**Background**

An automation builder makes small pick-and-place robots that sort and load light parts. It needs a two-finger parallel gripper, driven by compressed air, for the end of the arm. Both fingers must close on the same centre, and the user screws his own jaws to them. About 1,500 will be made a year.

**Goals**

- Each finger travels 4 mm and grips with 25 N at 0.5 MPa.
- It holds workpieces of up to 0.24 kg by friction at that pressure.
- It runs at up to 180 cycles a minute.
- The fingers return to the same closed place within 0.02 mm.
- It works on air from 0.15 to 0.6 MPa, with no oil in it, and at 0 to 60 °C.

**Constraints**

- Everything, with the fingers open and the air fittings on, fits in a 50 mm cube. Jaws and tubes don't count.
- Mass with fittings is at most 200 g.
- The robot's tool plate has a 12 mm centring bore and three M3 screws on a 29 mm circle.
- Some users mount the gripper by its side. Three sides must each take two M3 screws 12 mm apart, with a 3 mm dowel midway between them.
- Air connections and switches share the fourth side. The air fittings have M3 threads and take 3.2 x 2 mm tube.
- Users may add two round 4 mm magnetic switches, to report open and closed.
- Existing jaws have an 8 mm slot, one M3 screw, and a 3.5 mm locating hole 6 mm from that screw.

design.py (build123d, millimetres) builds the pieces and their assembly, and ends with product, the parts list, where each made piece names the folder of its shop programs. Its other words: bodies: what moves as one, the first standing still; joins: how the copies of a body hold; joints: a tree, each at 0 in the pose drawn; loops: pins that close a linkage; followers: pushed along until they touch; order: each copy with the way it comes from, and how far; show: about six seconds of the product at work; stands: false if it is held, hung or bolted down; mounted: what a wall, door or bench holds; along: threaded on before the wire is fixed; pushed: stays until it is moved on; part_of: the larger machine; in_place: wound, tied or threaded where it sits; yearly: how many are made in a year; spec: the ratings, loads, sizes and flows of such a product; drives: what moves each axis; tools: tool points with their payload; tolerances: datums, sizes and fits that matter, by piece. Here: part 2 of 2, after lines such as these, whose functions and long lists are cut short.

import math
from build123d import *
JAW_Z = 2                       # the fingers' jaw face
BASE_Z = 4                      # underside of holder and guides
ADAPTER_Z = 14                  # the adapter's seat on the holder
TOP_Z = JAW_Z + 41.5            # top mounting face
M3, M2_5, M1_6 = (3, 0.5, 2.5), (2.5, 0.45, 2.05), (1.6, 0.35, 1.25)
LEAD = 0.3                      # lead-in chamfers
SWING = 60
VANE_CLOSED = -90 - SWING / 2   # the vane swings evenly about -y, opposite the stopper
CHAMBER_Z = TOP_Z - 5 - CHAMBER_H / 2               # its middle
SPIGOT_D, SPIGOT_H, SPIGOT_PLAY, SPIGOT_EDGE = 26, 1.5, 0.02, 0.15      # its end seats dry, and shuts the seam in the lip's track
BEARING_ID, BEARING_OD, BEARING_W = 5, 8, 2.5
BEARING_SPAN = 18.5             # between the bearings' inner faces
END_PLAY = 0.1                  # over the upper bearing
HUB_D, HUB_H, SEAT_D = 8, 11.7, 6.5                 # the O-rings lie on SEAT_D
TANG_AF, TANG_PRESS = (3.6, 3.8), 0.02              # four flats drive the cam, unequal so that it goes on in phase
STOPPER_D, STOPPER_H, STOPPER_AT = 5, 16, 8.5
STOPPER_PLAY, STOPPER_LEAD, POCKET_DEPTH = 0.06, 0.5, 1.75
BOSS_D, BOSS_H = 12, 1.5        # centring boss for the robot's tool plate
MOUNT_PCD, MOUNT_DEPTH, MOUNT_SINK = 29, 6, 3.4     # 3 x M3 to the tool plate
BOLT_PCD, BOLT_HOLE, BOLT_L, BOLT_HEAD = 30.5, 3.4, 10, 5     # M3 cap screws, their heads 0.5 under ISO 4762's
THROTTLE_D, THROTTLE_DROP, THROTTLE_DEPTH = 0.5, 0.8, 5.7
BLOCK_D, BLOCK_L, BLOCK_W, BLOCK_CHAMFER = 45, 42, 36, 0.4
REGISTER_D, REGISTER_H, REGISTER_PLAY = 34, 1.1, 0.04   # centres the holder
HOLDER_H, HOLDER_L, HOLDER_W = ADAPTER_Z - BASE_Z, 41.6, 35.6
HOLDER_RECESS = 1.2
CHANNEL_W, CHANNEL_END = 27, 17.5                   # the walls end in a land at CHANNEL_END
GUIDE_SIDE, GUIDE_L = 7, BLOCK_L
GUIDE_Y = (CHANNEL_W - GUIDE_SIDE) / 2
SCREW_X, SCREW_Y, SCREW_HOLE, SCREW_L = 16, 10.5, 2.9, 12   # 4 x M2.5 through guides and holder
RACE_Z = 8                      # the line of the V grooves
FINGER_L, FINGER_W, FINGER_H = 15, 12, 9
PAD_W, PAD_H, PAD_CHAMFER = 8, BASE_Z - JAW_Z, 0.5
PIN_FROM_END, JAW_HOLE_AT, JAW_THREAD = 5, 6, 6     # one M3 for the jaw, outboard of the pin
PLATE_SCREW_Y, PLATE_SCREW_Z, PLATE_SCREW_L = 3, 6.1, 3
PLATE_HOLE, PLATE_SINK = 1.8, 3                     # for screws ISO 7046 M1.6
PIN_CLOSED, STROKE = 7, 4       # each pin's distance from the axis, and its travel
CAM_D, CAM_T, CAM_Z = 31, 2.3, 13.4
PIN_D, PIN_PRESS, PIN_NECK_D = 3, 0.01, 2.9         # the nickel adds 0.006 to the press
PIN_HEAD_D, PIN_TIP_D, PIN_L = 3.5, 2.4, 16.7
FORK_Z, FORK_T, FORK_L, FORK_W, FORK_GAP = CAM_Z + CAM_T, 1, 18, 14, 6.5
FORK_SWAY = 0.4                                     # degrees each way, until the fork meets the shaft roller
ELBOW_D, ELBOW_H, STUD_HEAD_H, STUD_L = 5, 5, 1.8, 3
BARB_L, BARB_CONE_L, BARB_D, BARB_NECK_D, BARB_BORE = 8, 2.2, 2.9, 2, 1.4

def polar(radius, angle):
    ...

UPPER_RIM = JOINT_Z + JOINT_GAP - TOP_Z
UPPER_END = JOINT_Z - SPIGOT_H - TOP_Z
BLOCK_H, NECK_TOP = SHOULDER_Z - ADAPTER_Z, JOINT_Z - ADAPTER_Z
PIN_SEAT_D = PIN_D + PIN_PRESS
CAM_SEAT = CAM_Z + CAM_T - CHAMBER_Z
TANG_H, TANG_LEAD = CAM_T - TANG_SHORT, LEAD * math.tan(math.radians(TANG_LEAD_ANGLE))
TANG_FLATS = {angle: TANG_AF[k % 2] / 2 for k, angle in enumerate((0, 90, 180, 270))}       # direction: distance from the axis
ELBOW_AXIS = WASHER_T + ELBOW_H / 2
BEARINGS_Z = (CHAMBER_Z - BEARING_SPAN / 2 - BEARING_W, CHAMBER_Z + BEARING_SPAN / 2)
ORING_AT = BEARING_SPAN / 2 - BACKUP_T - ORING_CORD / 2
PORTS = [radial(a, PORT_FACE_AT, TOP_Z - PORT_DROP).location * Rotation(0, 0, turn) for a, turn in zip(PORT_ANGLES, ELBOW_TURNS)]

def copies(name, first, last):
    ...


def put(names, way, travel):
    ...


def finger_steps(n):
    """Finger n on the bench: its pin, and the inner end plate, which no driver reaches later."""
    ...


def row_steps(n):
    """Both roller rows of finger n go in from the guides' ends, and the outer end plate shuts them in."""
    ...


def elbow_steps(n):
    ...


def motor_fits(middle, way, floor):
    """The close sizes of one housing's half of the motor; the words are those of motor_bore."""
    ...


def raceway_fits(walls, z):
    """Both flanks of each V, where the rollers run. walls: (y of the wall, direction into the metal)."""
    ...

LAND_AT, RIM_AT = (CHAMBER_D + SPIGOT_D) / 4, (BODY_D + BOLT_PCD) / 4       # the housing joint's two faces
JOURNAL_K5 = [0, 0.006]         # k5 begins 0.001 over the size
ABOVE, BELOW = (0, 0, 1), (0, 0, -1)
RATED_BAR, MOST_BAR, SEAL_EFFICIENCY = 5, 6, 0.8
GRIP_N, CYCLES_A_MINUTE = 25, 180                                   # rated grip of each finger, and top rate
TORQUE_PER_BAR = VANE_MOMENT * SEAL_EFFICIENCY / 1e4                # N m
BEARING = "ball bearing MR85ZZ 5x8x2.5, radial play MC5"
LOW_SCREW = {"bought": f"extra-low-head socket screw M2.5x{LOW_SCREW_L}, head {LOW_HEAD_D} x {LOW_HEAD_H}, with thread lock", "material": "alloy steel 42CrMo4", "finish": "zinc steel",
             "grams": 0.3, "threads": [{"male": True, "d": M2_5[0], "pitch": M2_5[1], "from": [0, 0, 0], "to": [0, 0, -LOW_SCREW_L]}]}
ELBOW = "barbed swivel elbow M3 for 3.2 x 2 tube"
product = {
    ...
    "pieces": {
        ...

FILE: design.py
        "Bearing inner ring": {"bought": BEARING, "material": "bearing steel 100Cr6", "finish": "steel", "grams": 0.15},
        "Bearing outer ring": {"bought": BEARING, "material": "bearing steel 100Cr6", "finish": "steel", "grams": 0.25},
        "O-ring": {"bought": "ORING 6.5x1.2", "material": "rubber NBR"},
        "Crossed roller": {"bought": "graded cylindrical roller 2.5 x 2.4, hardened stainless", "material": "stainless steel 420", "finish": "stainless steel", "grams": 0.09},
        "Magnet": {"bought": "MAGNET 2x5"},
        "Body bolt": {"bought": f"small-head socket cap screw M3x{BOLT_L}, A2-70, with thread lock", "material": "stainless steel 304", "finish": "stainless steel", "grams": 0.9,
                      "threads": [{"male": True, "d": M3[0], "pitch": M3[1], "from": [0, 0, 0], "to": [0, 0, -BOLT_L]}]},
        "Guide screw": {"bought": f"ISO4762 M2.5x{SCREW_L} with thread lock", "finish": "stainless steel"},
        "Rail screw": LOW_SCREW,
        "Shaft bolt with thread lock": LOW_SCREW,
        "Joint sealant": {"bought": "anaerobic flange sealant for gaps to 0.25, removable grade", "material": "resin", "finish": "dark grey plastic", "grams": 0.06},
        "Plate screw": {"bought": "countersunk cross-recess screw ISO 7046 M1.6x3, with thread lock", "material": "stainless steel 304", "finish": "stainless steel", "grams": 0.05,
                        "threads": [{"male": True, "d": M1_6[0], "pitch": M1_6[1], "from": [0, 0, (M1_6[0] - PLATE_SINK) / 2], "to": [0, 0, -PLATE_SCREW_L]}]},
        "Elbow body": {"bought": ELBOW, "material": "brass C360", "finish": "nickel", "grams": 0.5},
        "Elbow stud": {"bought": ELBOW, "material": "brass C360", "finish": "nickel", "grams": 0.5,
                       "threads": [{"male": True, "d": M3[0], "pitch": M3[1], "from": [0, 0, 0], "to": [0, 0, -STUD_L]}]},
        "Sealing washer": {"bought": "sealing washer M3, nitrile on stainless", "material": "stainless steel 304", "finish": "dark grey plastic", "grams": 0.03},
        "Label": {"bought": "self-adhesive polyester type label 25 x 5", "material": "PET", "finish": "#d2d4da plastic", "grams": 0.02},
    },
    "bodies": {
        "frame": ["Adapter body-1"],
        "rotor": ["Vane shaft-1", "Vane seal-1", *copies("Bearing inner ring", 1, 2), "Shaft roller-1", "Cam-1", "Shaft bolt with thread lock-1"],
        "right finger": ["Finger-1", "Finger pin-1", "Pin roller-1", *copies("End plate", 1, 2), *copies("Plate screw", 1, 4), *copies("Crossed roller", 1, 10)],
        "left finger": ["Finger-2", "Finger pin-2", "Pin roller-2", *copies("End plate", 3, 4), *copies("Plate screw", 5, 8), *copies("Crossed roller", 11, 20)],
        "magnet holder": ["Magnet holder-1", "Magnet-1"],
    },
    "joins": [["Vane seal-1", "Vane shaft-1", "overmould"], ["Cam-1", "Vane shaft-1", "press"],
              *[["Joint sealant-1", f"{body} body-1", "glue"] for body in ("Upper", "Adapter")],
              *[[f"Finger pin-{n}", f"Finger-{n}", "press"] for n in (1, 2)],
              *[[f"Bearing inner ring-{n}", "Vane shaft-1", "press"] for n in (1, 2)],
              ["Magnet-1", "Magnet holder-1", "glue"], ["Label-1", "Adapter body-1", "glue"]],
    # The ends of the cam's slots stop the vane on both pin rollers, by their play about half a degree past each end of its range
    "joints": [
        {"name": "vane", "type": "hinge", "on": "frame", "moves": "rotor", "at": [0, 0, CHAMBER_Z], "axis": [0, 0, 1], "range": [0, SWING]},
        {"name": "right finger", "type": "slide", "on": "frame", "moves": "right finger", "at": [PIN_CLOSED, 0, RACE_Z], "axis": [1, 0, 0], "range": [0, STROKE]},
        {"name": "left finger", "type": "slide", "on": "frame", "moves": "left finger", "at": [-PIN_CLOSED, 0, RACE_Z], "axis": [-1, 0, 0], "range": [0, STROKE]},
        {"name": "magnet holder", "type": "hinge", "on": "left finger", "moves": "magnet holder", "at": [-PIN_CLOSED, 0, FORK_Z], "axis": [0, 0, 1],
         "range": [-FORK_SWAY, FORK_SWAY]},
    ],
    "followers": [{"joint": "right finger", "between": ["Pin roller-1", "Cam-1"], "pushed": True},
                  {"joint": "left finger", "between": ["Pin roller-2", "Cam-1"], "pushed": True}],
    # The magnet holder hangs on the left pin's roller, and its fork slides on the shaft roller.
    "loops": [{"between": ["magnet holder", "rotor"], "type": "slot", "at": [0, 0, FORK_Z + FORK_T / 2], "axis": [0, 0, 1], "along": [1, 0, 0]}],
    # Supply: air at 0.15 to 0.6 MPa from the host's 5/2 valve. The port at 65 degrees closes, the one at 115 opens.
    # There are no wires, boards, brake or encoder; the magnet is for the user's two switches.
    "drives": [{"joint": "vane", "by": ["Adapter body-1", "Vane shaft-1"], "rated": round(RATED_BAR * TORQUE_PER_BAR, 2),
                "peak": round(MOST_BAR * TORQUE_PER_BAR, 2), "speed": 2 * SWING * CYCLES_A_MINUTE / 60, "brake": False}],
    "tools": [{"on": "Finger-1", "at": [PIN_CLOSED + JAW_HOLE_AT / 2, 0, JAW_Z], "payload_kg": 0.24}],
    # Chamber, seals, cam and raceways are greased as they go in
    "order": [
        {"group": "stopper", "steps": [{"put": ["Stopper-1"]}, put("Stopper packing-1", ABOVE, 18)]},
        {"group": "rotor", "steps": [
            {"put": ["Vane shaft-1"]}, {"put": ["Vane seal-1"], "in_place": "poured"},
            *[step for n, way in ((1, BELOW), (2, ABOVE)) for step in (
                put(f"O-ring-{n}", way, 14), put(f"Back-up ring-{n}", way, 14), put([f"Bearing inner ring-{n}", f"Bearing outer ring-{n}"], way, 14))],
            # The packing is laid on the hub from the side and goes in with the rotor, so that its lip passes no steel edge.
            put("@stopper", (0, 1, 0), 8)]},
        {"group": "magnet holder", "steps": [{"put": ["Magnet holder-1"]}, put("Magnet-1", (1, 0, 0), 8)]},
        *[{"group": f"finger {n}", "steps": finger_steps(n)} for n in (1, 2)],
        # Each guide is screwed fast against its wall. The tracks are gauged, and each finger's rollers are picked from grades
        # 0.002 apart (0.016 under to 0.016 over size) for a preload of 0 to 0.002. The slide is tried as a unit
        {"group": "slide", "steps": [
            {"put": ["Guide holder-1"]}, put("@finger 1", BELOW, 16), put("@finger 2", BELOW, 16), put(copies("Guide", 1, 2), (1, 0, 0), 45),
            put(copies("Rail screw", 1, 4), ABOVE, 10), *row_steps(1), *row_steps(2)]},
        {"put": ["Adapter body-1"]},
        # The sealant goes on the adapter's rim, outside the spigot, which keeps it from the chamber. Body bolts: 0.6 N m
        put("@rotor", ABOVE, 25), {"put": ["Joint sealant-1"], "in_place": "poured"}, put("Upper body-1", ABOVE, 16), put(copies("Body bolt", 1, 3), ABOVE, 16),
        # The rest goes in with the body upside down. A draw bolt (M2.5, class 12.9, on a hard washer, 0.7 N m) pulls the cam home
        # on its oiled flats, with no load on the bearings, and comes out again. The shaft bolt then holds the cam: 0.4 N m
        put("Shaft roller-1", BELOW, 8), put("@magnet holder", BELOW, 12), put("Cam-1", BELOW, 6), put("Shaft bolt with thread lock-1", BELOW, 10),
        # With the cam at closed, the rollers are set in its slots in full view, and one ties the magnet holder to it.
        # The coned tips of the closed fingers' pins then find the rollers' countersinks from 0.6 off.
        put(copies("Pin roller", 1, 2), BELOW, 6), put("@slide", BELOW, 10), put(copies("Guide screw", 1, 4), BELOW, 18),
        *elbow_steps(1), *elbow_steps(2), put("Label-1", (0, -1, 0), 8),
    ],
    "show": [{"move": {"vane": SWING}, "seconds": 1.2}, {"move": {"vane": 0}, "seconds": 1.2},
             {"move": {"vane": SWING}, "seconds": 0.6}, {"move": {"vane": SWING / 2}, "seconds": 0.6},
             {"move": {"vane": SWING}, "seconds": 0.8}, {"move": {"vane": 0}, "seconds": 1.2}],
    "stands": False, "mounted": ["Upper body-1"], "part_of": "pick-and-place robot",
    # The housings' sizes hold after anodising.
    "tolerances": {
        "Upper body": {"general": "ISO 2768-fH", "datums": [[0, -LAND_AT, UPPER_END], [0, (SPIGOT_PLAY - SPIGOT_D) / 2, UPPER_END + SPIGOT_H / 2]],
                       "features": [*motor_fits(CHAMBER_Z - TOP_Z, 1, END_PLAY),
                                    {"at": [0, -LAND_AT, UPPER_END], "place": 0.02, "ra": 0.4},
                                    {"at": [RIM_AT, 0, UPPER_RIM], "place": 0.02, "ra": 1.6},
                                    {"at": [0, (SPIGOT_PLAY - SPIGOT_D) / 2, UPPER_END + SPIGOT_H / 2], "size": "h7"},
                                    {"at": [BOSS_D / 2, 0, BOSS_H / 2], "size": "h9"}]},
        "Adapter body": {"general": "ISO 2768-fH", "datums": [[0, -LAND_AT, NECK_TOP - SPIGOT_H], [0, -SPIGOT_D / 2, NECK_TOP - SPIGOT_H / 2]],
                         "features": [*motor_fits(CHAMBER_Z - ADAPTER_Z, -1, 0),
                                      {"at": [0, -LAND_AT, NECK_TOP - SPIGOT_H], "place": 0.02, "ra": 0.4},
                                      {"at": [RIM_AT, 0, NECK_TOP], "place": 0.02, "ra": 1.6},
                                      {"at": [0, -SPIGOT_D / 2, NECK_TOP - SPIGOT_H / 2], "size": "H7"},
                                      {"at": [0, (REGISTER_PLAY - REGISTER_D) / 2, -REGISTER_H / 2], "size": "h8"}]},
        # The channel's walls are finished in one set-up, parallel within 0.01.
        "Guide holder": {"general": "ISO 2768-fH",
                         "features": [{"at": [0, REGISTER_D / 2, HOLDER_H - HOLDER_RECESS / 2], "size": "H8"},
                                      *[{"at": [0, way * CHANNEL_W / 2, GUIDE_SIDE / 2], "place": 0.02} for way in (1, -1)],
                                      *[{"at": [0, way * GUIDE_Y, GUIDE_SIDE], "place": 0.02, "ra": 0.8} for way in (1, -1)]]},
        # Guides, and fingers, are ground in pairs; the rollers' grade takes up what is left across the slide.
        "Guide": {"general": "ISO 2768-fH", "datums": [[0, 0, GUIDE_SIDE], [0, GUIDE_SIDE / 2, GUIDE_SIDE / 2]],
                  "features": raceway_fits([(-GUIDE_SIDE / 2, 1)], RACE_Z - BASE_Z)},
        "Vane shaft": {"general": "ISO 2768-fH",
                       "features": [*[{"at": [BEARING_ID / 2, 0, z + BEARING_W / 2 - CHAMBER_Z], "size": JOURNAL_K5, "ra": 0.4} for z in BEARINGS_Z],
                                    *[{"at": [BEARING_ID / 2 + LEAD, 0, way * BEARING_SPAN / 2], "place": 0.02} for way in (1, -1)],
                                    *[{"at": [SEAT_D / 2, 0, way * ORING_AT], "size": "h7", "ra": 0.4} for way in (1, -1)],
                                    {"at": [-HUB_D / 2, 0, 0], "size": "js9", "ra": 0.4},
                                    *[{"at": [*polar(at, angle), CAM_SEAT - TANG_H / 2], "place": 0.004} for angle, at in TANG_FLATS.items()]]},
        "Cam": {"general": "ISO 2768-fH",
                "features": [{"at": [*polar(at - TANG_PRESS / 2, angle + VANE_CLOSED), CAM_T / 2], "place": 0.006} for angle, at in TANG_FLATS.items()]},
        "Stopper": {"general": "ISO 2768-fH", "features": [{"at": [(STOPPER_D - STOPPER_PLAY) / 2, 0, 0], "size": "h10"}]},
        "Finger": {"general": "ISO 2768-fH", "datums": [[JAW_HOLE_AT / 2, PAD_W / 4, 0], [PIN_D / 2, 0, FINGER_H / 2]],
                   "features": [{"at": [PIN_D / 2, 0, FINGER_H / 2], "size": "H5"},
                                *raceway_fits([(-way * FINGER_W / 2, way) for way in (1, -1)], RACE_Z - JAW_Z)]},
        "Finger pin": {"general": "ISO 2768-fH", "features": [{"at": [PIN_SEAT_D / 2, 0, RACE_Z], "size": [-0.004, 0]}, {"at": [PIN_HEAD_D / 2, 0, JAW_Z / 2], "size": "h8"}]},
    },
    "spec": {"size": [BLOCK_L, None, TOP_Z + BOSS_H], "grams": 177, "celsius": [0, 60],
             "mates": [["Upper body-1", f"PCD {MOUNT_PCD}"], ["Adapter body-1", "M3"], ["Finger-1", "M3"]],
             "work": [{"drive": "vane", "by": "fluid", "out": f"{side} finger", "travel": STROKE, "newtons": GRIP_N,
                       "rated": round(1000 * RATED_BAR * TORQUE_PER_BAR)} for side in ("right", "left")],
             "loads": [{"in": "Upper body-1", "bar": MOST_BAR},
                       *[{"on": f"Finger-{n}", "newtons": GRIP_N * MOST_BAR / RATED_BAR, "way": [way, 0, 0]} for n, way in ((1, 1), (2, -1))]],
             # Each passage ends in its own side of the chamber, and exhausts the way it came.
             "flows": [{"of": "air", "bar": MOST_BAR, "in": list((port * Location((BARB_L - 0.5, 0, ELBOW_AXIS))).position),
                        "out": [*polar(STOPPER_AT, angle), CHAMBER_Z], "bore": THROTTLE_D} for port, angle in zip(PORTS, (0, 180))]},
}
